Hello,

We run a fleet of small humanoid robots as guides in museums, stations and trade halls, and we repair them ourselves. Most of them only wave, point and push doors, so they need no powered hands. Please design a pair of passive hands, left and right, for the ends of their arms. We need 600 pairs a year, for new robots and as spares.

The hands should be black and life-size, and look like one relaxed human hand, with no screws or gaps above the wrist. Visitors shake them, so nothing may jab or pinch. The folded arm leaves room for a hand 260 mm long from the arm's shoulder, 135 mm wide and 70 mm deep. Each hand may weigh 300 g with its mount.

The palm pushes with 30 N, and a bag of 2 kg may hang over the web of the thumb. When a robot falls, a fingertip can take a knock of 100 N, from the palm side or sideways. The hand should survive that and keep its shape. It works at 0 to 40 °C, often in the sun behind glass, and is wiped clean every day.

The arm ends in a flat round shoulder, 54 mm across. On it stands a round-ended steel tongue, 13.7 mm wide, 11.7 mm thick and 49 mm tall, with 3 mm edge radii. Its rear face lies 1.5 mm from the wrist's axis, toward the palm. Two M5 threads enter that face 14.5 and 41.5 mm above the shoulder. The arm brings its own ISO 4762 M5 x 12 screws, tightened to 4 N m. A technician should change a hand on the robot with one tool in five minutes.

We understand that you machine, print and weld in house, mould plastics and rubber, and buy castings, sheet metal, springs and standard parts from regular suppliers.

Regards,
Fleet maintenance

## Design

## The knock sets the structure

Heights are measured from the arm's shoulder. I place the middle fingertip's load at 225 mm and the push at 115 mm.

- Knock: 100 N × 225 mm = 22.5 N m at the shoulder.
- Push: 30 N × 115 mm = 3.5 N m.
- Bag: 20 N at about the same height as the push, so about 2.3 N m.

The knock is over six times the push. The hand must either carry it or get out of its way. Visitors also hold these fingers, which favours fingers that yield. The palm must still push a door.

## Soft fingers, stiff palm

| Option | Result |
|---|---|
| Rigid plastic shell | Strong enough, but a fingertip passes the whole knock to the arm and can jab a visitor |
| Solid rubber hand | Palm alone: 25 cm² × 9 cm × 1.2 g/cm³ = 270 g; fingers and mount take it past 300 g |
| Hollow rubber hand | Light and soft, but the palm caves in under the push |
| Hollow rubber hand over a stiff frame | Fingers fold, and the frame backs the palm; chosen |

The third option fails on the palm's wall. Take a 2.6 mm rubber wall, 60 mm across, with a modulus of 9 MPa. A central 30 N gives F·a²/(16πD) = 30 × 30² / (50 × 17.6) ≈ 31 mm. That is beyond the plate formula's range, as the wall also stretches, but the palm would still give by many millimetres before it pushed a door.

So each hand has two main pieces: a rubber hand, and a plastic cuff whose frame reaches up to the knuckles. There is no joint, drive, cable or sensor.

## A hand like a thick glove

The hand is chloroprene rubber of 80 Shore A, black through, so a scuff shows no other colour. Chloroprene stands sun and ozone better than natural rubber. Silicone would stand them too, but tears more easily and is hard to bond.

The wall is nominally 2.6 mm. There is up to 2 mm more under the finger webs and round the thumb's foot, where a knock bends the rubber. The thumb and fingertips are solid.

Treat the middle finger as a tube, 19 mm outside, 13.8 mm inside and 73 mm long. It gives 73³ / (3 × 9 × 4,600) ≈ 3 mm per newton, and more with its taper. It therefore folds long before 100 N.

The fingers curve toward the palm and the thumb stays close to it. This relaxed pose keeps the hand about 120 mm wide and 60 mm deep.

## The frame behind the palm

The frame has two ribs, 20 mm apart between centres, joined by a web. The ribs stand on edge to the push. Their thickness grows from 1.2 mm at the tip, 152 mm up, to 3.1 mm at the foot, 63 mm up, where they are 42 mm deep.

- Push, at the foot: 30 × (115 − 63) / 1,800 mm³ = 0.9 MPa.
- Knock, if the finger were rigid and fed its load into the frame's last 12 mm: 100 × (225 − 140) / 127 mm³ = 67 MPa at 140 mm. Conditioned PA6-GF30 takes about 100 MPa at room temperature, but less in a hand heated by the sun.

The frame is symmetric left to right, so one cuff serves both hands. Its foot has corners at a radius of 24 mm and passes the hand's 25.1 mm bore radius.

## Holding rubber on the cuff

A clamp band would let us reuse the cuff after a tear. It would also put a metal edge and another screw where visitors grip. I bond the hand instead.

The hand's bore is 50.2 mm on a 50 mm spigot, which leaves 0.1 mm all round for rubber-toughened cyanoacrylate. About 9 mm of bonded height gives π × 50 × 9 = 1,400 mm², so a 100 N pull asks 0.07 MPa. A barb 0.8 mm high sits in a groove and also holds the hand by shape. The lip overhangs the 54 mm cuff by about 2 mm and covers the joint.

## Clamping steel to steel at the arm

The tongue enters a socket that leaves 0.3 mm of total play at its narrowest, and lies in the palm-side opening. The screws come through a slot in the back, whose 9 mm floor takes their 8.5 mm heads.

At 4 N m each screw pulls about 4 / (0.2 × 0.005) = 4,000 N. Directly on nylon, the head would press with 4,000 / 33 mm² = 120 MPa, and the joint would creep loose. Two bought steel sleeves, 7 mm outside, 5.5 mm inside and 3 mm long, carry the clamp to the tongue. Their chamfered ends see 4,000 / 10.5 mm² = 380 MPa, so the supplier must confirm a yield strength above that.

- Knock on the palm side: the upper screw takes 100 × (225 − 14.5) / 27 = 780 N. The nylon rim under its head sees 780 / 18.3 mm² = 43 MPa, less what the socket's seat carries.
- Knock sideways on the middle finger, 225 mm up: 100 × (225 − 28) / 27 + 50 = 780 N on one sleeve. Without friction, that is 780 / (7 × 3) = 37 MPa on the nylon.

An 8 mm tether hole lies between the screws. The tongue covers it, so it is usable only off the arm. The cuff also has two side flats and a dished lobe in the palm-side opening.

## Three moulds

| Piece | Per pair | Material | Process | What it asks of the shape |
|---|---|---|---|---|
| Left hand, right hand | 1 each | Chloroprene rubber | Compression-moulded over a mandrel | Even wall; a wrist that stretches over the mandrel |
| Cuff | 2 | PA6-GF30 | Injection-moulded in a two-part mould, a slide from each end | 0.6° draft, cored walls |
| Sleeve | 4 | Steel | Bought | 6.9 mm moulded holes for a press fit |

At 600 of each hand and 1,200 cuffs a year, repeat moulding suits the work. Printed rubber would have a rougher skin that holds dirt against the daily wipe.

The mandrel leaves through the wrist, which must stretch by roughly half. This is an estimate to be tried on the first mouldings. The cuff's body is cored from both ends, with most walls about 2 mm or more and the cup's floor about 1.8 mm over the two openings. The tongue's seat has no draft, so that it lies flush with the sleeves' wall.

## Bench assembly and exchange

1. Press two sleeves into each cuff from the palm side, flush with the wall.
2. Degrease the hand's bore and put adhesive on the spigot.
3. Push the hand over frame and barb to the shoulder, palm over the lobed opening. Two 3 mm vents let the air out.
4. On the robot, slide the cuff over the tongue and tighten two screws with one torque key.

## Check against the brief

| Target | Verdict |
|---|---|
| 260 × 135 × 70 mm | Met: 236 × about 120 × about 60 mm |
| 300 g each | Met: about 230 g, with a dense rubber compound |
| Black, life-size, relaxed; no screws or gaps above the wrist; no pinching | Met: one black skin, 184 mm from lip to fingertip, and nothing moves |
| No jabbing | To be tested: the fingers yield at a few newtons, but a handshake also presses the palm onto the ribs' edges |
| 30 N push | Frame met, 0.9 MPa; the feel of the palm to be tested |
| 2 kg on the thumb web | To be tested: the rubber decides, not the frame |
| 100 N knock | To be tested: the cuff stresses worked above are below strength at room temperature only; the nylon's warm strength and the frame's twist under an off-centre knock must be worked out before the moulds are cut, and tearing at the finger roots is open |
| 0 to 40 °C, sun, daily wiping | To be tested, above all on the bond |
| Arm interface | Fit met: 0.3 mm play, both screws reached from the back; the sleeves' strength at 4 N m to be confirmed |
| One tool, five minutes | One tool met; time to be tested |
| 600 pairs a year | Suits three moulds; not costed |

I accept these weak spots:

- A torn hand takes its cuff with it, because the two are bonded.
- A few thick corners in the cuff may sink slightly.
- The frame's deep, slightly drafted ribs need a polished slide to release.

One stays open: the palm dents beside the ribs. If a firm handshake finds their edges, these must be rounded or the rubber over them thickened.

design.py (build123d, millimetres) builds the pieces and their assembly, and ends with product, the parts list, where each made piece names the folder of its shop programs. Its other words: bodies: what moves as one, the first standing still; joins: how the copies of a body hold; joints: a tree, each at 0 in the pose drawn; order: each copy with the way it comes from, and how far; show: about six seconds of the product at work; stands: false if it is held, hung or bolted down; mounted: what a wall, door or bench holds; part_of: the larger machine; carries: the load of its use; yearly: how many are made in a year; spec: the ratings, loads, sizes and flows of such a product; tools: tool points with their payload.

FILE: design.py
"""A pair of passive hands for a humanoid robot: moulded rubber hands, each bonded over a moulded nylon cuff whose frame reaches up to the knuckles."""

import functools
import math
from collections import Counter, namedtuple

from build123d import *


# Sizes are those of the left hand: origin in the cuff's end face, z to the fingers, x to the thumb, y out of the palm.

OVERALL_L = 236

# Skin: a control net of rings, which a smooth surface follows
LIP_Z = 52
LIP_D = 58.5
LIP_RINGS = [(55, LIP_Z), (57, LIP_Z), (LIP_D + 0.5, LIP_Z + 0.2), (LIP_D, LIP_Z + 3)]  # diameter, z: the lip's rounded edge
RING_COLUMNS = 26
STATIONS = (0, 2, 5, 8, 11, 12, 13, 14, 15, 16, 17, 18, 19, 21, 23, 24, 25)  # the columns that BACK and PALM give; the others lie between them
BACK = {  # z: (x, y) at the little finger's edge, four tendons, the thumb's muscle, and the thumb's edge (2)
    65: [(-29, 8), (-28, -7), (-16, -23), (2, -29), (19, -25), (27, -19), (31, -9), (31.5, 0)],
    74: [(-31.5, 9), (-29.5, -7), (-15, -23), (0.5, -29), (17, -27), (29.5, -23.5), (35.5, -10.5), (35.5, 1)],
    81: [(-34, 9), (-30.5, -7), (-15, -23), (-1, -29), (15.5, -29), (31.5, -25.5), (39.5, -11), (41, 2.5)],
    89: [(-37.5, 9), (-31.5, -8), (-15, -23), (-2.5, -29), (13, -30.5), (33, -28), (44.5, -12), (50.5, 3.5)],
    104: [(-42.5, 8.5), (-34, -8), (-15, -23), (-4, -29), (10, -31), (34.5, -31), (46.5, -19), (47, 5)],
    117: [(-46.5, 8.5), (-37, -7), (-17, -22), (-4, -28), (11, -30), (32.5, -28.5), (42.5, -20), (39, 4)],
    131: [(-49, 8.5), (-41, -4), (-20, -20), (-3, -27), (15, -29), (31.5, -25), (35, -14.5), (32.5, -4)],
    146: [(-52, 8.5), (-43, -1), (-25, -17), (-2, -24), (21, -28), (31.5, -22.5), (35.5, -9.5), (32.5, -0.5)],
}
PALM = {  # z: (x, y) at the thumb ball's crest (2), the wrist's dimple and its tendon (3), the hollow, and the ridge that curves along the little finger's edge (3)
    65: [(29, 10.5), (23, 18.5), (17.5, 22.5), (14, 25.5), (9, 26), (0, 27.5), (-6, 29), (-10, 28.5), (-21, 21.5)],
    74: [(29, 11), (23, 17.5), (19, 17), (16.5, 24), (12, 23), (-2, 23.5), (-15.5, 25.5), (-19, 27), (-25, 22.5)],
    81: [(30, 12), (24, 17), (20, 12.5), (17, 22.5), (12, 20.5), (-4.5, 20.5), (-21.5, 24), (-24.5, 26), (-28, 22)],
    89: [(30.5, 15), (24, 19.5), (20, 19.5), (15, 19), (8, 17.5), (-8, 17.5), (-26.5, 22), (-29.5, 24.5), (-32.5, 20.5)],
    104: [(37, 15), (29, 14.5), (19, 13.5), (10, 12), (1, 11.5), (-15, 13), (-34.5, 17.5), (-38, 20), (-40.5, 16.5)],
    117: [(30, 10), (24, 9.5), (14, 8), (5, 5), (-3, 6.5), (-19, 10.5), (-39, 16), (-42.5, 19), (-45, 15.5)],
    131: [(27.5, -1.5), (18, 0), (10, 2), (4, 5), (-3, 7), (-21, 9.5), (-42, 15), (-46, 18), (-48, 15)],
    146: [(25, -0.5), (16, 0), (9, 2.5), (2, 6.5), (-5, 6), (-21, 8.5), (-39, 12.5), (-46, 17.5), (-50, 15)],
}
THUMB_BALL = [  # (x, y, z) round the thumb's foot
    (55.5, -6, 106), (57.5, 3.5, 103.5), (47, 13.5, 102.5),  # its flat outer face
    (42, 17, 105), (39, 14.5, 108), (36, 12, 113),  # the crest that slopes down to the wrist's dimple, and the face that falls into the palm
    (35, 9, 117), (37.5, 1.5, 118), (40.5, -4.5, 118),  # the web
    (43.5, -12, 117), (50, -14, 112.5), (53, -11, 109.5),  # the back
]
KNUCKLE_ARCH = {131: 3, 146: 5}  # z: how far the ring drops at ARCH_REACH to either side of ARCH_X
ARCH_X, ARCH_REACH = 5, 50
VALLEYS = {117: (0.5, 0.5, 1), 131: (1.5, 1.5, 2), 146: (2.5, 3, 3.5)}  # z: depth between the tendons, little finger first
VALLEY_COLUMNS = ((3, 4), (6, 7), (9, 10))
TENDONS = {104: 0.7, 117: 1, 131: 1, 146: 0.5}  # z: height of the ridges that run from the knuckles toward the wrist
TENDON_COLUMNS = (5, 8, 11)
RELIEF = {  # (z, column): how far the skin swells
    (104, 12): 2, (117, 12): 1.5, (104, 13): -8, (117, 13): -7,  # the muscle on the back, and the crease between it and the thumb
    (146, 20): -1,  # between the pads below the middle and the ring finger
}

# roll: degrees about z; fullness: how much fuller than an ellipse the section is at its corners; dome: height of the tip; rows: (x, y, z, width, thickness)
Digit = namedtuple("Digit", "roll fullness dome rows")
LITTLE = Digit(-14, 0.06, 6.5, [(-44.5, 10.5, 154.5, 14, 14.5), (-44, 13.5, 167.5, 14, 13), (-44, 16, 180, 13, 12), (-43, 20.5, 192.5, 12, 11.5), (-41.5, 24.5, 200, 10.5, 10)])
RING = Digit(-10, 0.06, 7.5, [(-22.5, -3, 160, 18, 19.5), (-23.5, 1.5, 174.5, 16.5, 17), (-24, 8, 192, 14, 15), (-23, 14.5, 210.5, 14.5, 15), (-21.5, 23, 225, 13, 13.5)])
MIDDLE = Digit(-6, 0.06, 8, [(1, -6.5, 162, 18.5, 24), (1.5, -4.5, 177, 20, 21), (2, 1.5, 196.5, 19.5, 20), (2.5, 13, 213.5, 18.5, 19), (3, 22.5, 232, 18, 17)])
INDEX = Digit(-2, 0.06, 8, [(26.5, -8, 161.5, 19, 26.5), (29.5, -4, 175, 19, 24), (33, 3.5, 189.5, 17.5, 21.5), (37, 13, 205, 16, 18), (39.5, 18.5, 216.5, 14.5, 14.5)])
THUMB = Digit(108, 0.25, 5.5, [(53, 4, 118.5, 19, 16), (57.5, 6.5, 127.5, 16, 15.5), (60.5, 9.5, 137, 15, 13.5), (64, 12, 142, 12.5, 11)])
FINGERS = (LITTLE, RING, MIDDLE, INDEX)
FINGER_CELLS, THUMB_CELLS = 2, 3  # a digit's root is a square of so many cells of the net each way
THUMB_ROOT_Z, THUMB_ROOT_COLUMN = 89, 13
WEB_RISE = (-1.5, 1.5, 1)  # of each web above the roots of its fingers
WEB_SLOPE = 2.5  # the webs fall toward the back of the hand
WEB_PINCH = 0.2  # share by which a web narrows from each side at its ends

# Cuff
CUFF_D, CUFF_CHAMFER = 54, 1
CUFF_FLATS, CUFF_FLATS_TOP = 49, 45.5  # across the flats on both sides, and their height
SLOT_Z = 28  # middle of both openings
CROSS_WALL = 3  # between the two openings
CROSS_PITCH = 13.5  # of the three holes in that wall
SCREW_Z = (SLOT_Z - CROSS_PITCH, SLOT_Z + CROSS_PITCH)  # the outer two take the arm's screws
SCREW_HOLE_D, TETHER_HOLE_D = 5.5, 8
BACK_SLOT_W, BACK_SLOT_CHAMFER, BACK_SLOT_ROUND = 9, 5, 0.5
BACK_SLOT_L = 2 * CROSS_PITCH + BACK_SLOT_W  # its ends are centred on the outer holes, and take the screws' heads
PALM_SLOT_W, PALM_SLOT_L, PALM_SLOT_ROUND = 15, 45, 1.5
LOBE_D, LOBE_ANGLE = 26, 60  # the dish in the middle of the palm-side opening
WALL, INSIDE_R, LEAD_IN = 2.2, 1, 0.5
DRAFT = 0.6  # degrees, on the flats, in the openings and on all that the two slides form

# The cuff slides over the arm's wrist stub until its end face meets the shoulder. The stub is a round-ended steel tongue of 13.7 x 11.7 x 49 with R3 edges;
# it lies in the palm-side opening, and two ISO 4762 M5 x 12 from the back slot, at 4 N m, draw it against steel sleeves in the cross wall
SOCKET_W, SOCKET_T, SOCKET_R, SOCKET_DEPTH = 14, 12, 2.5, 12  # its way from the end face into that opening, sized at the deep end
SLEEVE_D, SLEEVE_GRIP, SLEEVE_CHAMFER = 7, 0.1, 0.2  # outside

# The cuff is cored out from the end face: a chamber on each side, and a pocket under each opening
CHAMBER_TOP, BACK_POCKET_DEPTH, PALM_POCKET_DEPTH = 50.2, 8.5, 5
VENT_X, VENT_D = 17, 3  # the hand breathes through each chamber's roof

# The spigot is a cup on top of the cuff; the band of the hand's wrist is pushed over its barb and bonded
SPIGOT_D, SPIGOT_TOP, SPIGOT_CHAMFER = 50, 63, 1
BARB_Z, BARB_H, BARB = 56, 2, 0.8  # its foot, its length, and how far it stands out
SHOULDER_DROP = 0.3  # of the shoulder on which the lip sits, toward its rim
FLOOR_Z = LIP_Z + 0.5  # inside the cup
SINK_Y, SINK_Z = ((-21, -10), (-6, -1)), 48  # two pockets in that floor leave one wall over the back slot

# The frame rises from the cup to the knuckles: two ribs, whose edges take a push on palm or back, and a web between them. It is symmetric, and fits both hands
RIB_X, WEB_Y, FRAME_TIP_T = 10, -8, 1.2  # its walls thicken downward by their draft
FRAME = {SPIGOT_TOP: (-21, 21), 72: (-20.9, 20.5), 104: (-20.5, 8.8), 118: (-20.3, 3.5), 131: (-19.2, 0), 140: (-17.2, -1), 152: (-12.5, -1)}  # z: y of the ribs' edges
FRAME_TOP = max(FRAME)

# Inside of the hand: one even wall, like a thick glove, so that the warm hand strips off its mandrel; the thumb and the fingertips are solid
SKIN_WALL = 2.6
WEB_STOCK = 2  # more wall under the fingers' webs and round the thumb's foot, where a knock bends them
FINGER_HOLLOW_ROWS, THUMB_HOLLOW_ROWS = 4, 1  # how far the hollow reaches into fingers and thumb
RIDGE_COLUMN = 24  # behind the ridge along the little finger's edge the hollow is rounded
BOND_GAP = 0.1  # between the band and the spigot
BORE_D = SPIGOT_D + 2 * BOND_GAP
BORE_RINGS = [(BORE_D, z) for z in (LIP_Z - 6, LIP_Z - 2, LIP_Z + 2, LIP_Z + 6, SPIGOT_TOP - 2)]

PAYLOAD_KG, PUSH_N, KNOCK_N = 2, 30, 100
PALM_POINT, MIDDLE_TIP, LITTLE_TIP = (0, 8, 115), (3, 30, 225), (-42, 28, 196)

# Where the hands stand: (x, y, z), degrees about z
LEFT_AT, LEFT_TURN = (-74.5, 13, 0), 6
RIGHT_AT, RIGHT_TURN = (74.5, -13, 0), -16

ON_FLOOR = (Align.CENTER, Align.CENTER, Align.MIN)


def total(vectors):
    return sum(vectors, Vector())


def overshoot(count):
    """How much wider than the surface a round ring of so many control points is."""
    return 3 / (2 + math.cos(2 * math.pi / count))


def round_ring(d, z):
    """A ring of the wrist; its second column points to -x."""
    spoke = Vector(-d / 2 * overshoot(RING_COLUMNS), 0, z)
    return [spoke.rotate(Axis.Z, 360 * (k - 1) / RING_COLUMNS) for k in range(RING_COLUMNS)]


def palm_ring(z):
    """A ring of the palm: a closed curve through its stations, with its valleys, tendons and relief."""
    given = [Vector(x, y, z - KNUCKLE_ARCH.get(z, 0) * ((x - ARCH_X) / ARCH_REACH) ** 2) for x, y in BACK[z] + PALM[z]]
    count = len(STATIONS)
    steps = [(STATIONS[(k + 1) % count] - STATIONS[k]) % RING_COLUMNS for k in range(count)]
    ways = [(given[(k + 1) % count] - given[k - 1]) / (steps[k] + steps[k - 1]) for k in range(count)]
    ring = []
    for k, step in enumerate(steps):
        a, b, u, v = given[k], given[(k + 1) % count], ways[k] * step, ways[(k + 1) % count] * step
        for t in (i / step for i in range(step)):
            ring.append((a * (1 + 2 * t) + u * t) * (1 - t) ** 2 + (b * (3 - 2 * t) + v * (t - 1)) * t**2)
    for columns, depth in zip(VALLEY_COLUMNS, VALLEYS.get(z, ())):
        for k in columns:
            ring[k] += Vector(0, depth, 0)
    for k in TENDON_COLUMNS:
        ring[k] -= Vector(0, TENDONS.get(z, 0), 0)
    outward = [(ring[(k + 1) % RING_COLUMNS] - ring[k - 1]).cross(Vector(0, 0, 1)).normalized() for k in range(RING_COLUMNS)]
    return [point + outward[k] * RELIEF.get((z, k), 0) for k, point in enumerate(ring)]


def digit_rings(digit, cells, rows):
    """The rings of a finger or the thumb, all or so many, and the points of the dome that closes them."""
    centres = [Vector(row[:3]) for row in digit.rows]
    count, rings = 4 * cells, []
    for k, (*_, width, thickness) in enumerate(digit.rows[:rows]):
        level_root = k == 0 and cells == FINGER_CELLS
        along = Vector(0, 0, 1) if level_root else (centres[min(k + 1, len(centres) - 1)] - centres[max(k - 1, 0)]).normalized()
        through = along.cross(Vector(1, 0, 0).rotate(Axis.Z, digit.roll)).normalized()
        across, through = through.cross(along) * width, through * thickness
        turns = [math.radians(225 + 360 * i / count) for i in range(count)]
        swell = [overshoot(count) * (1 + digit.fullness * math.sin(2 * t) ** 2) / 2 for t in turns]
        rings.append([centres[k] + (across * math.cos(t) + through * math.sin(t)) * s for t, s in zip(turns, swell)])
    crown, inner = centres[k] + along * digit.dome, range(1, cells)
    return rings, {(i, j): crown + across * (i / cells - 0.5) + through * (j / cells - 0.5) for i in inner for j in inner}


def square_rim(n):
    """The nodes round a square of n by n cells, anticlockwise."""
    return [(i, 0) for i in range(n)] + [(n, j) for j in range(n)] + [(n - i, n) for i in range(n)] + [(0, n - j) for j in range(n)]


def band(low, high):
    """The four-sided cells between two rings."""
    return [(low[k - 1], low[k], high[k], high[k - 1]) for k in (*range(1, len(low)), 0)]


def corners(cell):
    """A cell's nodes, starting from each corner in turn."""
    return [cell[k:] + cell[:k] for k in range(4)]


def control_net(inside):
    """Points and cells of the net for the skin, or for the hollow that lies one wall inside it."""
    points, cells = [], []

    def put(new):
        points.extend(new)
        return list(range(len(points) - len(new), len(points)))

    def grow(root, rings, dome, size):
        for ring in map(put, rings):
            cells.extend(band(root, ring))
            root = ring
        cap = dict(zip(square_rim(size) + list(dome), root + put(list(dome.values()))))
        cells.extend((cap[i, j], cap[i + 1, j], cap[i + 1, j + 1], cap[i, j + 1]) for i in range(size) for j in range(size))

    wrist = [put(round_ring(d, z)) for d, z in (BORE_RINGS if inside else LIP_RINGS)]
    palm = [put(palm_ring(z)) for z in PALM]

    # Fingers; a root ring runs along the back (0 to 2), the thumb's side (3), the palm (4 to 6) and the far side (7)
    roots = []
    for finger in FINGERS:
        rings, dome = digit_rings(finger, FINGER_CELLS, FINGER_HOLLOW_ROWS if inside else None)
        roots.append(put(rings[0]))
        grow(roots[-1], rings[1:], dome, FINGER_CELLS)

    # Webs
    webs = set()
    for a, b, rise in zip(roots, roots[1:], WEB_RISE):
        cells += [(a[2], b[0], b[7], a[3]), (a[3], b[7], b[6], a[4])]
        for i, j, lift, pinch in ((a[2], b[0], -WEB_SLOPE, WEB_PINCH), (a[3], b[7], rise, 0), (a[4], b[6], 0, WEB_PINCH)):
            up, inward = Vector(0, 0, lift), (points[j] - points[i]) * pinch
            points[i] += up + inward
            points[j] += up - inward
            webs |= {i, j}

    # Wrist and palm up to the knuckles, with the thumb growing out of an opening
    knuckles = [roots[0][7], *(i for r in roots for i in r[:3]), roots[-1][3], *(i for r in roots[::-1] for i in r[4:7])]
    stack = [*wrist, *palm, knuckles]
    opening = [ring[THUMB_ROOT_COLUMN:][: THUMB_CELLS + 1] for ring in palm[list(PALM).index(THUMB_ROOT_Z) :][: THUMB_CELLS + 1]]
    taken = {i for row in opening for i in row}
    cells += [cell for low, high in zip(stack, stack[1:]) for cell in band(low, high) if not taken.issuperset(cell)]
    thumb_start = len(points)
    rings, dome = digit_rings(THUMB, THUMB_CELLS, THUMB_HOLLOW_ROWS if inside else None)
    grow([opening[j][i] for i, j in square_rim(THUMB_CELLS)], [[Vector(point) for point in THUMB_BALL], *rings], dome, THUMB_CELLS)

    # The hollow: every node above the wrist moves one wall inward, and further at the webs and in the thumb
    if inside:
        for ring in palm:
            for side in (1, -1):
                near, far = (ring[(RIDGE_COLUMN + side * k) % RING_COLUMNS] for k in (1, 2))
                points[near] += (points[far] - points[near]) / 3
        outward = {}
        for v, a, _, b in (c for cell in cells for c in corners(cell) if c[0] > wrist[-1][-1]):
            outward[v] = outward.get(v, Vector()) + (points[a] - points[v]).cross(points[b] - points[v]).normalized()
        for v, way in outward.items():
            points[v] -= way.normalized() * (SKIN_WALL + WEB_STOCK * (v >= thumb_start)) + Vector(0, 0, WEB_STOCK * (v in webs))
    return points, cells


def raised(p):
    """The five control points of a quartic that equals the cubic p."""
    return [p[0], (p[0] + p[1] * 3) / 4, (p[1] + p[2]) / 2, (p[2] * 3 + p[3]) / 4, p[3]]


def smooth_solid(points, cells):
    """The solid that a net describes: one Bezier face a cell, tangent to its neighbours, and a flat face at the wrist.
    The first ring only steers the surface."""
    valence = Counter(v for cell in cells for v in cell)
    inner, after = {}, {}
    for v, a, far, b in (c for cell in cells for c in corners(cell)):
        inner[v, a] = (points[v] * valence[v] + (points[a] + points[b]) * 2 + points[far]) / (valence[v] + 5)
        after[v, a] = b

    # Each node's place on the surface, and its handles, which lie in one plane
    node, handle = {}, {}
    for v, first in after:
        if v >= RING_COLUMNS and v not in node:
            n, fan = valence[v], [first]
            while len(fan) < n:
                fan.append(after[v, fan[-1]])
            spokes = [(inner[v, fan[k]] + inner[v, fan[k - 1]]) / 2 for k in range(n)]
            node[v] = total(spokes) / n
            for k, a in enumerate(fan):
                handle[v, a] = node[v] + total(s * math.cos(2 * math.pi * (j - k) / n) for j, s in enumerate(spokes)) * 2 / n

    patches, sides = [], {}
    for a, b, c, d in (cell for cell in cells if min(cell) >= RING_COLUMNS):
        cubic = [
            (node[a], handle[a, d], handle[d, a], node[d]),
            (handle[a, b], inner[a, b], inner[d, a], handle[d, c]),
            (handle[b, a], inner[b, c], inner[c, d], handle[c, d]),
            (node[b], handle[b, c], handle[c, b], node[c]),
        ]
        patch = dict(((i, j), p) for j, line in enumerate(zip(*map(raised, cubic))) for i, p in enumerate(raised(line)))
        patches.append(patch)
        places = [((i, 0), (i, 1)) for i in range(5)]
        for edge in ((a, b), (b, c), (c, d), (d, a)):
            sides[edge] = patch, places
            places = [tuple((4 - j, i) for i, j in pair) for pair in places]

    # Where three or five cells meet, the rows beside each edge are eased until both faces are tangent
    seams = [(a, b) for a, b in sides if a < b and (valence[a], valence[b]) != (4, 4)]
    for a, b in seams * 20:
        (left, here), (right, there) = sides[a, b], sides[b, a]
        p, q = math.cos(2 * math.pi / valence[a]), -math.cos(2 * math.pi / valence[b])
        start, middle, end = handle[a, b] - node[a], handle[b, a] - handle[a, b], node[b] - handle[b, a]
        for i, skew in ((1, middle * p * 0.75), (2, (end * p + start * q) * 0.25), (3, middle * q * 0.75)):
            (on, beside), (_, opposite) = here[i], there[4 - i]
            move = (skew + left[on] * 2 - left[beside] - right[opposite]) / 2
            left[beside] += move
            right[opposite] += move

    faces = [Face.make_bezier_surface([[patch[i, j] for j in range(5)] for i in range(5)]) for patch in patches]
    rim = [Edge.make_bezier(*(patch[on] for on, _ in places)) for (a, b), (patch, places) in sides.items() if (b, a) not in sides]
    return Solid(Shell([*faces, Face(Wire(rim))]))


def across_cuff(y, z=SLOT_Z):
    """A sketch plane across the cuff at y, facing out of the palm, with its x along the hand."""
    return Plane(origin=(0, y, z), x_dir=(0, 0, 1), z_dir=(0, 1, 0))


def barb_outline(gap=0):
    """The points (radius, z) of the spigot's barb, or of its groove so far from it: the catching face, the land and the lead-in"""
    r, foot = SPIGOT_D / 2 + gap, BARB_Z - gap
    return [(r, foot), (r + BARB, foot + BARB / 4), (r + BARB, foot + BARB_H / 3), (r, foot + BARB_H + 2 * gap)]


@functools.cache
def skin():
    """The outside of the left hand."""
    return smooth_solid(*control_net(inside=False))


@functools.cache
def hollow():
    """The room in palm and fingers, and the wrist's bore with its lead-in and the groove for the barb"""
    r, low, groove = BORE_D / 2, LIP_Z - 1, barb_outline(BOND_GAP)
    with BuildPart() as room:
        add(smooth_solid(*control_net(inside=True)))
        with BuildSketch(Plane.XZ):
            Polygon((r - 1, low), (r + LEAD_IN + 1, low), (r - 1, LIP_Z + LEAD_IN + 1), align=None)
            Polygon((r - BARB, groove[0][1] - BARB / 4), *groove[1:3], (r - BARB, 2 * groove[3][1] - groove[2][1]), align=None)
        revolve()
    return room.part


@functools.cache
def make_left_hand():
    with BuildPart() as hand:
        add(skin())
        add(hollow(), mode=Mode.SUBTRACT)
    return hand.part


def make_right_hand():
    with BuildPart() as hand:
        add(mirror(make_left_hand(), Plane.YZ, mode=Mode.PRIVATE))
    return hand.part


def lean(depth):
    """What the draft comes to over that depth."""
    return depth * math.tan(math.radians(DRAFT))


def back_opening(grow=0):
    """The back slot with its broad chamfer, or that with a wall round it."""
    with BuildPart() as opening:
        throat = lean(CUFF_D / 2 - BACK_SLOT_CHAMFER - CROSS_WALL / 2)
        flare = BACK_SLOT_CHAMFER + 1
        for y, more in ((CROSS_WALL / 2 - grow, 0), (CUFF_D / 2 - BACK_SLOT_CHAMFER + throat - grow / 2, throat), (CUFF_D / 2 + 1 - grow / 2, flare)):
            with BuildSketch(across_cuff(-y)):
                SlotOverall(BACK_SLOT_L + 2 * (more + grow), BACK_SLOT_W + 2 * (more + grow))
        loft(ruled=True)
    return opening.part


def palm_opening(grow=0):
    """The palm-side opening without its lobe, or that with a wall round it."""
    with BuildPart() as opening:
        with BuildSketch(across_cuff(CROSS_WALL / 2)):
            SlotOverall(PALM_SLOT_L + 2 * grow, PALM_SLOT_W + 2 * grow)
        extrude(amount=CUFF_D / 2, taper=-DRAFT)
    return opening.part


def chamber_section(z):
    """The chamber on the +x side at that height"""
    wall = WALL + lean(z)
    r, outer_x, palm_x, back_x = CUFF_D / 2 - wall, CUFF_FLATS / 2 - wall, PALM_SLOT_W / 2 + wall, BACK_SLOT_W / 2 + wall
    jog_y, chamfer_y = CROSS_WALL / 2 - wall, BACK_SLOT_CHAMFER - CUFF_D / 2 + wall / 2
    lobe_slope = math.tan(math.radians(LOBE_ANGLE / 2))
    lobe_y, run = CUFF_D / 2 - (LOBE_D - PALM_SLOT_W) / 2 / lobe_slope, CUFF_D / 4
    with BuildSketch(Plane.XY.offset(z)) as section:
        Circle(r)
        Polygon(
            (outer_x, chamfer_y - run), (outer_x, lobe_y + run), (palm_x + run * lobe_slope, lobe_y + run), (palm_x, lobe_y),
            (palm_x, jog_y), (back_x, jog_y - palm_x + back_x), (back_x, chamfer_y), (back_x + run, chamfer_y - run),
            align=None, mode=Mode.INTERSECT,
        )
        fillet(section.vertices(), INSIDE_R)
    return section.sketch


def end_pocket(low_y, high_y, width, depth, opening):
    """A pocket from the end face that leaves one wall under an opening"""
    with BuildPart() as pocket:
        with BuildSketch(), Locations((0, (low_y + high_y) / 2)):
            RectangleRounded(width, high_y - low_y, INSIDE_R)
        extrude(amount=depth, taper=DRAFT)
        add(opening, mode=Mode.SUBTRACT)
    return pocket.part


@functools.cache
def end_rooms():
    """All that is cored from the end face: the chambers with their vents, the stub's socket with its lead-in, and the pockets"""
    with BuildPart() as rooms:
        loft([chamber_section(0), chamber_section(CHAMBER_TOP)], ruled=True)
        fillet(rooms.faces().sort_by(Axis.Z)[-1].edges(), INSIDE_R / 2)
        with BuildSketch(Plane.XY.offset(CHAMBER_TOP)), Locations((VENT_X, 0)):
            Circle(VENT_D / 2)
        extrude(amount=FLOOR_Z - CHAMBER_TOP, taper=DRAFT)
        mirror(about=Plane.YZ)
        # The socket widens toward the end face on three sides; the fourth is the stub's seat, flush with the cross wall and without draft
        for z, lead in ((0, LEAD_IN), (LEAD_IN, 0), (SOCKET_DEPTH, 0)):
            more = lean(SOCKET_DEPTH - z)
            with BuildSketch(Plane.XY.offset(z)), Locations((0, (CROSS_WALL + SOCKET_T + more) / 2)):
                RectangleRounded(SOCKET_W + 2 * (more + lead), SOCKET_T + more + 2 * lead, SOCKET_R + lead)
        loft(ruled=True)
        add(end_pocket(WALL - CUFF_D / 2 + LEAD_IN, -CROSS_WALL / 2, BACK_SLOT_W, BACK_POCKET_DEPTH, back_opening(WALL)))
        add(end_pocket(CROSS_WALL / 2 + SOCKET_T + WALL, CUFF_D / 2 - WALL - CUFF_CHAMFER, SOCKET_W, PALM_POCKET_DEPTH, palm_opening(WALL)))
    return rooms.part


def frame_section(z):
    """Ribs and web at that height, before their edges are cut to the hand"""
    t = FRAME_TIP_T + 2 * lean(FRAME_TOP - z)
    with BuildSketch(Plane.XY.offset(z)) as section:
        with GridLocations(2 * RIB_X, 0, 2, 1):
            Rectangle(t, CUFF_D)
        with Locations((0, WEB_Y)):
            Rectangle(2 * RIB_X, t)
        fillet(section.vertices().filter_by_position(Axis.Y, WEB_Y - t, WEB_Y + t), INSIDE_R)
    return section.sketch


def frame():
    """The frame inside the palm"""
    with BuildPart() as part:
        with BuildSketch(Plane.YZ):
            Polygon(*((palm, z) for z, (_, palm) in FRAME.items()), *((back, z) for z, (back, _) in reversed(FRAME.items())), align=None)
        extrude(amount=SPIGOT_D / 2, both=True)
        loft([frame_section(SPIGOT_TOP), frame_section(FRAME_TOP)], ruled=True, mode=Mode.INTERSECT)
    return part.part


@functools.cache
def cup_rooms():
    """The four rooms in the spigot's cup between the frame's feet, and the pockets in its floor"""
    sections = []
    for z in (FLOOR_Z, SPIGOT_TOP):
        with BuildSketch(Plane.XY.offset(z)) as section:
            Circle(SPIGOT_D / 2 - WALL - lean(SPIGOT_TOP - z))
            add(frame_section(z).moved(Pos(0, 0, -z)), mode=Mode.SUBTRACT)
            fillet([v for v in section.vertices() if math.hypot(v.X, v.Y) > SPIGOT_D / 2 - WALL - 1], INSIDE_R)
        sections.append(section.sketch.faces().sort_by(Axis((0, 0, 0), (3, 1, 0))))
    with BuildPart() as rooms:
        for low, high in zip(*sections):
            loft([low, high], ruled=True)
        fillet(rooms.edges().group_by(Axis.Z)[0], INSIDE_R * 0.8)
        with BuildSketch(Plane.XY.offset(SINK_Z)):
            for low, high in SINK_Y:
                with Locations((0, (low + high) / 2)):
                    RectangleRounded(BACK_SLOT_W, high - low, 1.5 * INSIDE_R)
        extrude(amount=FLOOR_Z + INSIDE_R - SINK_Z, taper=-DRAFT)
        fillet(rooms.edges().group_by(Axis.Z)[0], INSIDE_R)
    return rooms.part


@functools.cache
def make_cuff():
    """Goes on the arm's wrist stub, and is the same for both hands."""
    lobe_h = (LOBE_D - PALM_SLOT_W + 2) / 2 / math.tan(math.radians(LOBE_ANGLE / 2))
    with BuildPart() as cuff:
        # Body and spigot; the shoulder under the lip slopes for draft
        with BuildSketch(Plane.XZ):
            r = SPIGOT_D / 2
            Polygon(
                (0, 0), (CUFF_D / 2, 0), (CUFF_D / 2, LIP_Z - SHOULDER_DROP), (r, LIP_Z), *barb_outline(),
                (r, SPIGOT_TOP - 2 * SPIGOT_CHAMFER), (r - SPIGOT_CHAMFER, SPIGOT_TOP), (0, SPIGOT_TOP), align=None,
            )
        revolve()

        # The flats, drafted both ways from the parting
        with BuildSketch(Plane.XZ), Locations((CUFF_FLATS, 0), (-CUFF_FLATS, 0)):
            Rectangle(CUFF_FLATS, 2 * CUFF_FLATS_TOP)
        extrude(amount=CUFF_D / 2, both=True, taper=-DRAFT, mode=Mode.SUBTRACT)
        chamfer(cuff.faces().sort_by(Axis.Z)[0].edges(), CUFF_CHAMFER)

        # Palm-side opening, with its dished lobe and rounded rim
        add(palm_opening(), mode=Mode.SUBTRACT)
        with Locations(across_cuff(CUFF_D / 2 - lobe_h)):
            Cone(PALM_SLOT_W / 2 - 1, LOBE_D / 2, lobe_h, align=ON_FLOOR, mode=Mode.SUBTRACT)
        fillet(cuff.faces().sort_by(SortBy.AREA)[-1].inner_wires()[0].edges(), PALM_SLOT_ROUND)

        # Back slot with its broad chamfer and blended rim
        add(back_opening(), mode=Mode.SUBTRACT)
        fillet(cuff.faces().sort_by(SortBy.AREA)[-1].inner_wires().sort_by(Axis.Y)[0].edges(), BACK_SLOT_ROUND)

        # Three holes in the wall between them: two for the sleeves, one for a tether
        with Locations(*(across_cuff(CROSS_WALL / 2, z) for z in SCREW_Z)):
            Hole((SLEEVE_D - SLEEVE_GRIP) / 2, CROSS_WALL)
        with Locations(across_cuff(CROSS_WALL / 2)):
            Hole(TETHER_HOLE_D / 2, CROSS_WALL)

        # Toward the arm
        add(end_rooms(), mode=Mode.SUBTRACT)

        # Toward the hand: the cup, and the frame that stands in it
        add(cup_rooms(), mode=Mode.SUBTRACT)
        add(frame())
    return cuff.part


def make_sleeve():
    with BuildPart() as sleeve:
        Cylinder(SLEEVE_D / 2, CROSS_WALL)
        chamfer(sleeve.edges().filter_by(GeomType.CIRCLE), SLEEVE_CHAMFER)
        Hole(SCREW_HOLE_D / 2)
    return sleeve.part


LEFT = Location(LEFT_AT, (0, 0, LEFT_TURN))
RIGHT = Location(RIGHT_AT, (0, 0, RIGHT_TURN))
HANDS = (("Left hand-1", LEFT, 1), ("Right hand-1", RIGHT, -1))  # copy, place, and the side of its thumb

if __name__ == "__main__":
    cuff, sleeve = make_cuff(), make_sleeve()
    assembly = Compound(children=[
        LEFT * make_left_hand(),  # Left hand-1
        RIGHT * make_right_hand(),  # Right hand-1
        LEFT * cuff,  # Cuff-1
        RIGHT * cuff,  # Cuff-2
        *[place * across_cuff(0, z).location * sleeve for place in (LEFT, RIGHT) for z in SCREW_Z],  # Sleeve
    ])


def point_on(place, thumb, point):
    """Where a point of the left hand lies on the hand at that place."""
    x, y, z = point
    return list((place * Pos(thumb * x, y, z)).position)


def sleeves(side):
    """The names of the sleeves on the left (1) or right (2) side."""
    return [f"Sleeve-{(side - 1) * len(SCREW_Z) + k + 1}" for k in range(len(SCREW_Z))]


def fitting_steps(side, hand, place):
    """One side, on the bench: the sleeves are pressed in from the palm side, and the hand is pushed over frame and barb, down to the shoulder."""
    return [
        {"put": [f"Cuff-{side}"], "from": [0, 0, 1], "travel": SPIGOT_TOP},
        {"put": sleeves(side), "from": list(place.y_axis.direction), "travel": CUFF_D / 2 + CROSS_WALL},
        {"put": [hand], "from": [0, 0, 1], "travel": FRAME_TOP - LIP_Z + WALL},
    ]


product = {
    "name": "Passive humanoid robot hands, left and right",
    "yearly": 600,  # pairs, for new robots and as spares
    "part_of": "humanoid robot",
    "pieces": {
        # Chloroprene of 80 Shore A, black through, satin from the mould: in a fall the fingers bend away and spring back
        "Left hand": {"folder": "left_hand", "material": "rubber CR", "finish": "satin black rubber"},
        "Right hand": {"folder": "right_hand", "material": "rubber CR", "finish": "satin black rubber"},
        "Cuff": {"folder": "cuff", "material": "PA6-GF30", "finish": "matt black plastic"},
        "Sleeve": {"bought": f"knurled compression limiter for M5, {SCREW_HOLE_D} x {SLEEVE_D} x {CROSS_WALL}", "material": "steel", "finish": "blackened steel", "grams": 0.35},
    },
    "bodies": {"hands": []},
    "joints": [],
    # In use each cuff is screwed to an arm; the stub and its two screws stay with the arm, and are left out
    "stands": False,
    "mounted": ["Cuff-1", "Cuff-2"],
    "joins": [
        # Rubber-toughened cyanoacrylate on the degreased band; the barb in its groove holds the hand by shape as well
        *([hand, f"Cuff-{side}", "glue"] for side, (hand, *_) in enumerate(HANDS, 1)),
        *([sleeve, f"Cuff-{side}", "press"] for side in (1, 2) for sleeve in sleeves(side)),
    ],
    "order": [step for side, (hand, place, _) in enumerate(HANDS, 1) for step in fitting_steps(side, hand, place)],
    "show": [{"move": {}, "seconds": 6}],
    "tools": [{"on": hand, "at": point_on(place, thumb, PALM_POINT), "payload_kg": PAYLOAD_KG} for hand, place, thumb in HANDS],
    "carries": [{"on": [hand], "newtons": PUSH_N, "way": list(-place.y_axis.direction)} for hand, place, _ in HANDS],
    "spec": {
        "grams": 460,
        "size": [None, None, OVERALL_L],
        "mates": [[cuff, f"holes {2 * CROSS_PITCH:g}"] for cuff in ("Cuff-1", "Cuff-2")],
        "loads": [
            {"on": hand, "newtons": KNOCK_N, "way": list(-way), "at": point_on(place, thumb, tip)}
            for hand, place, thumb in HANDS
            for tip, way in ((MIDDLE_TIP, place.y_axis.direction), (LITTLE_TIP, place.y_axis.direction), (LITTLE_TIP, place.x_axis.direction * thumb))
        ],
    },
}
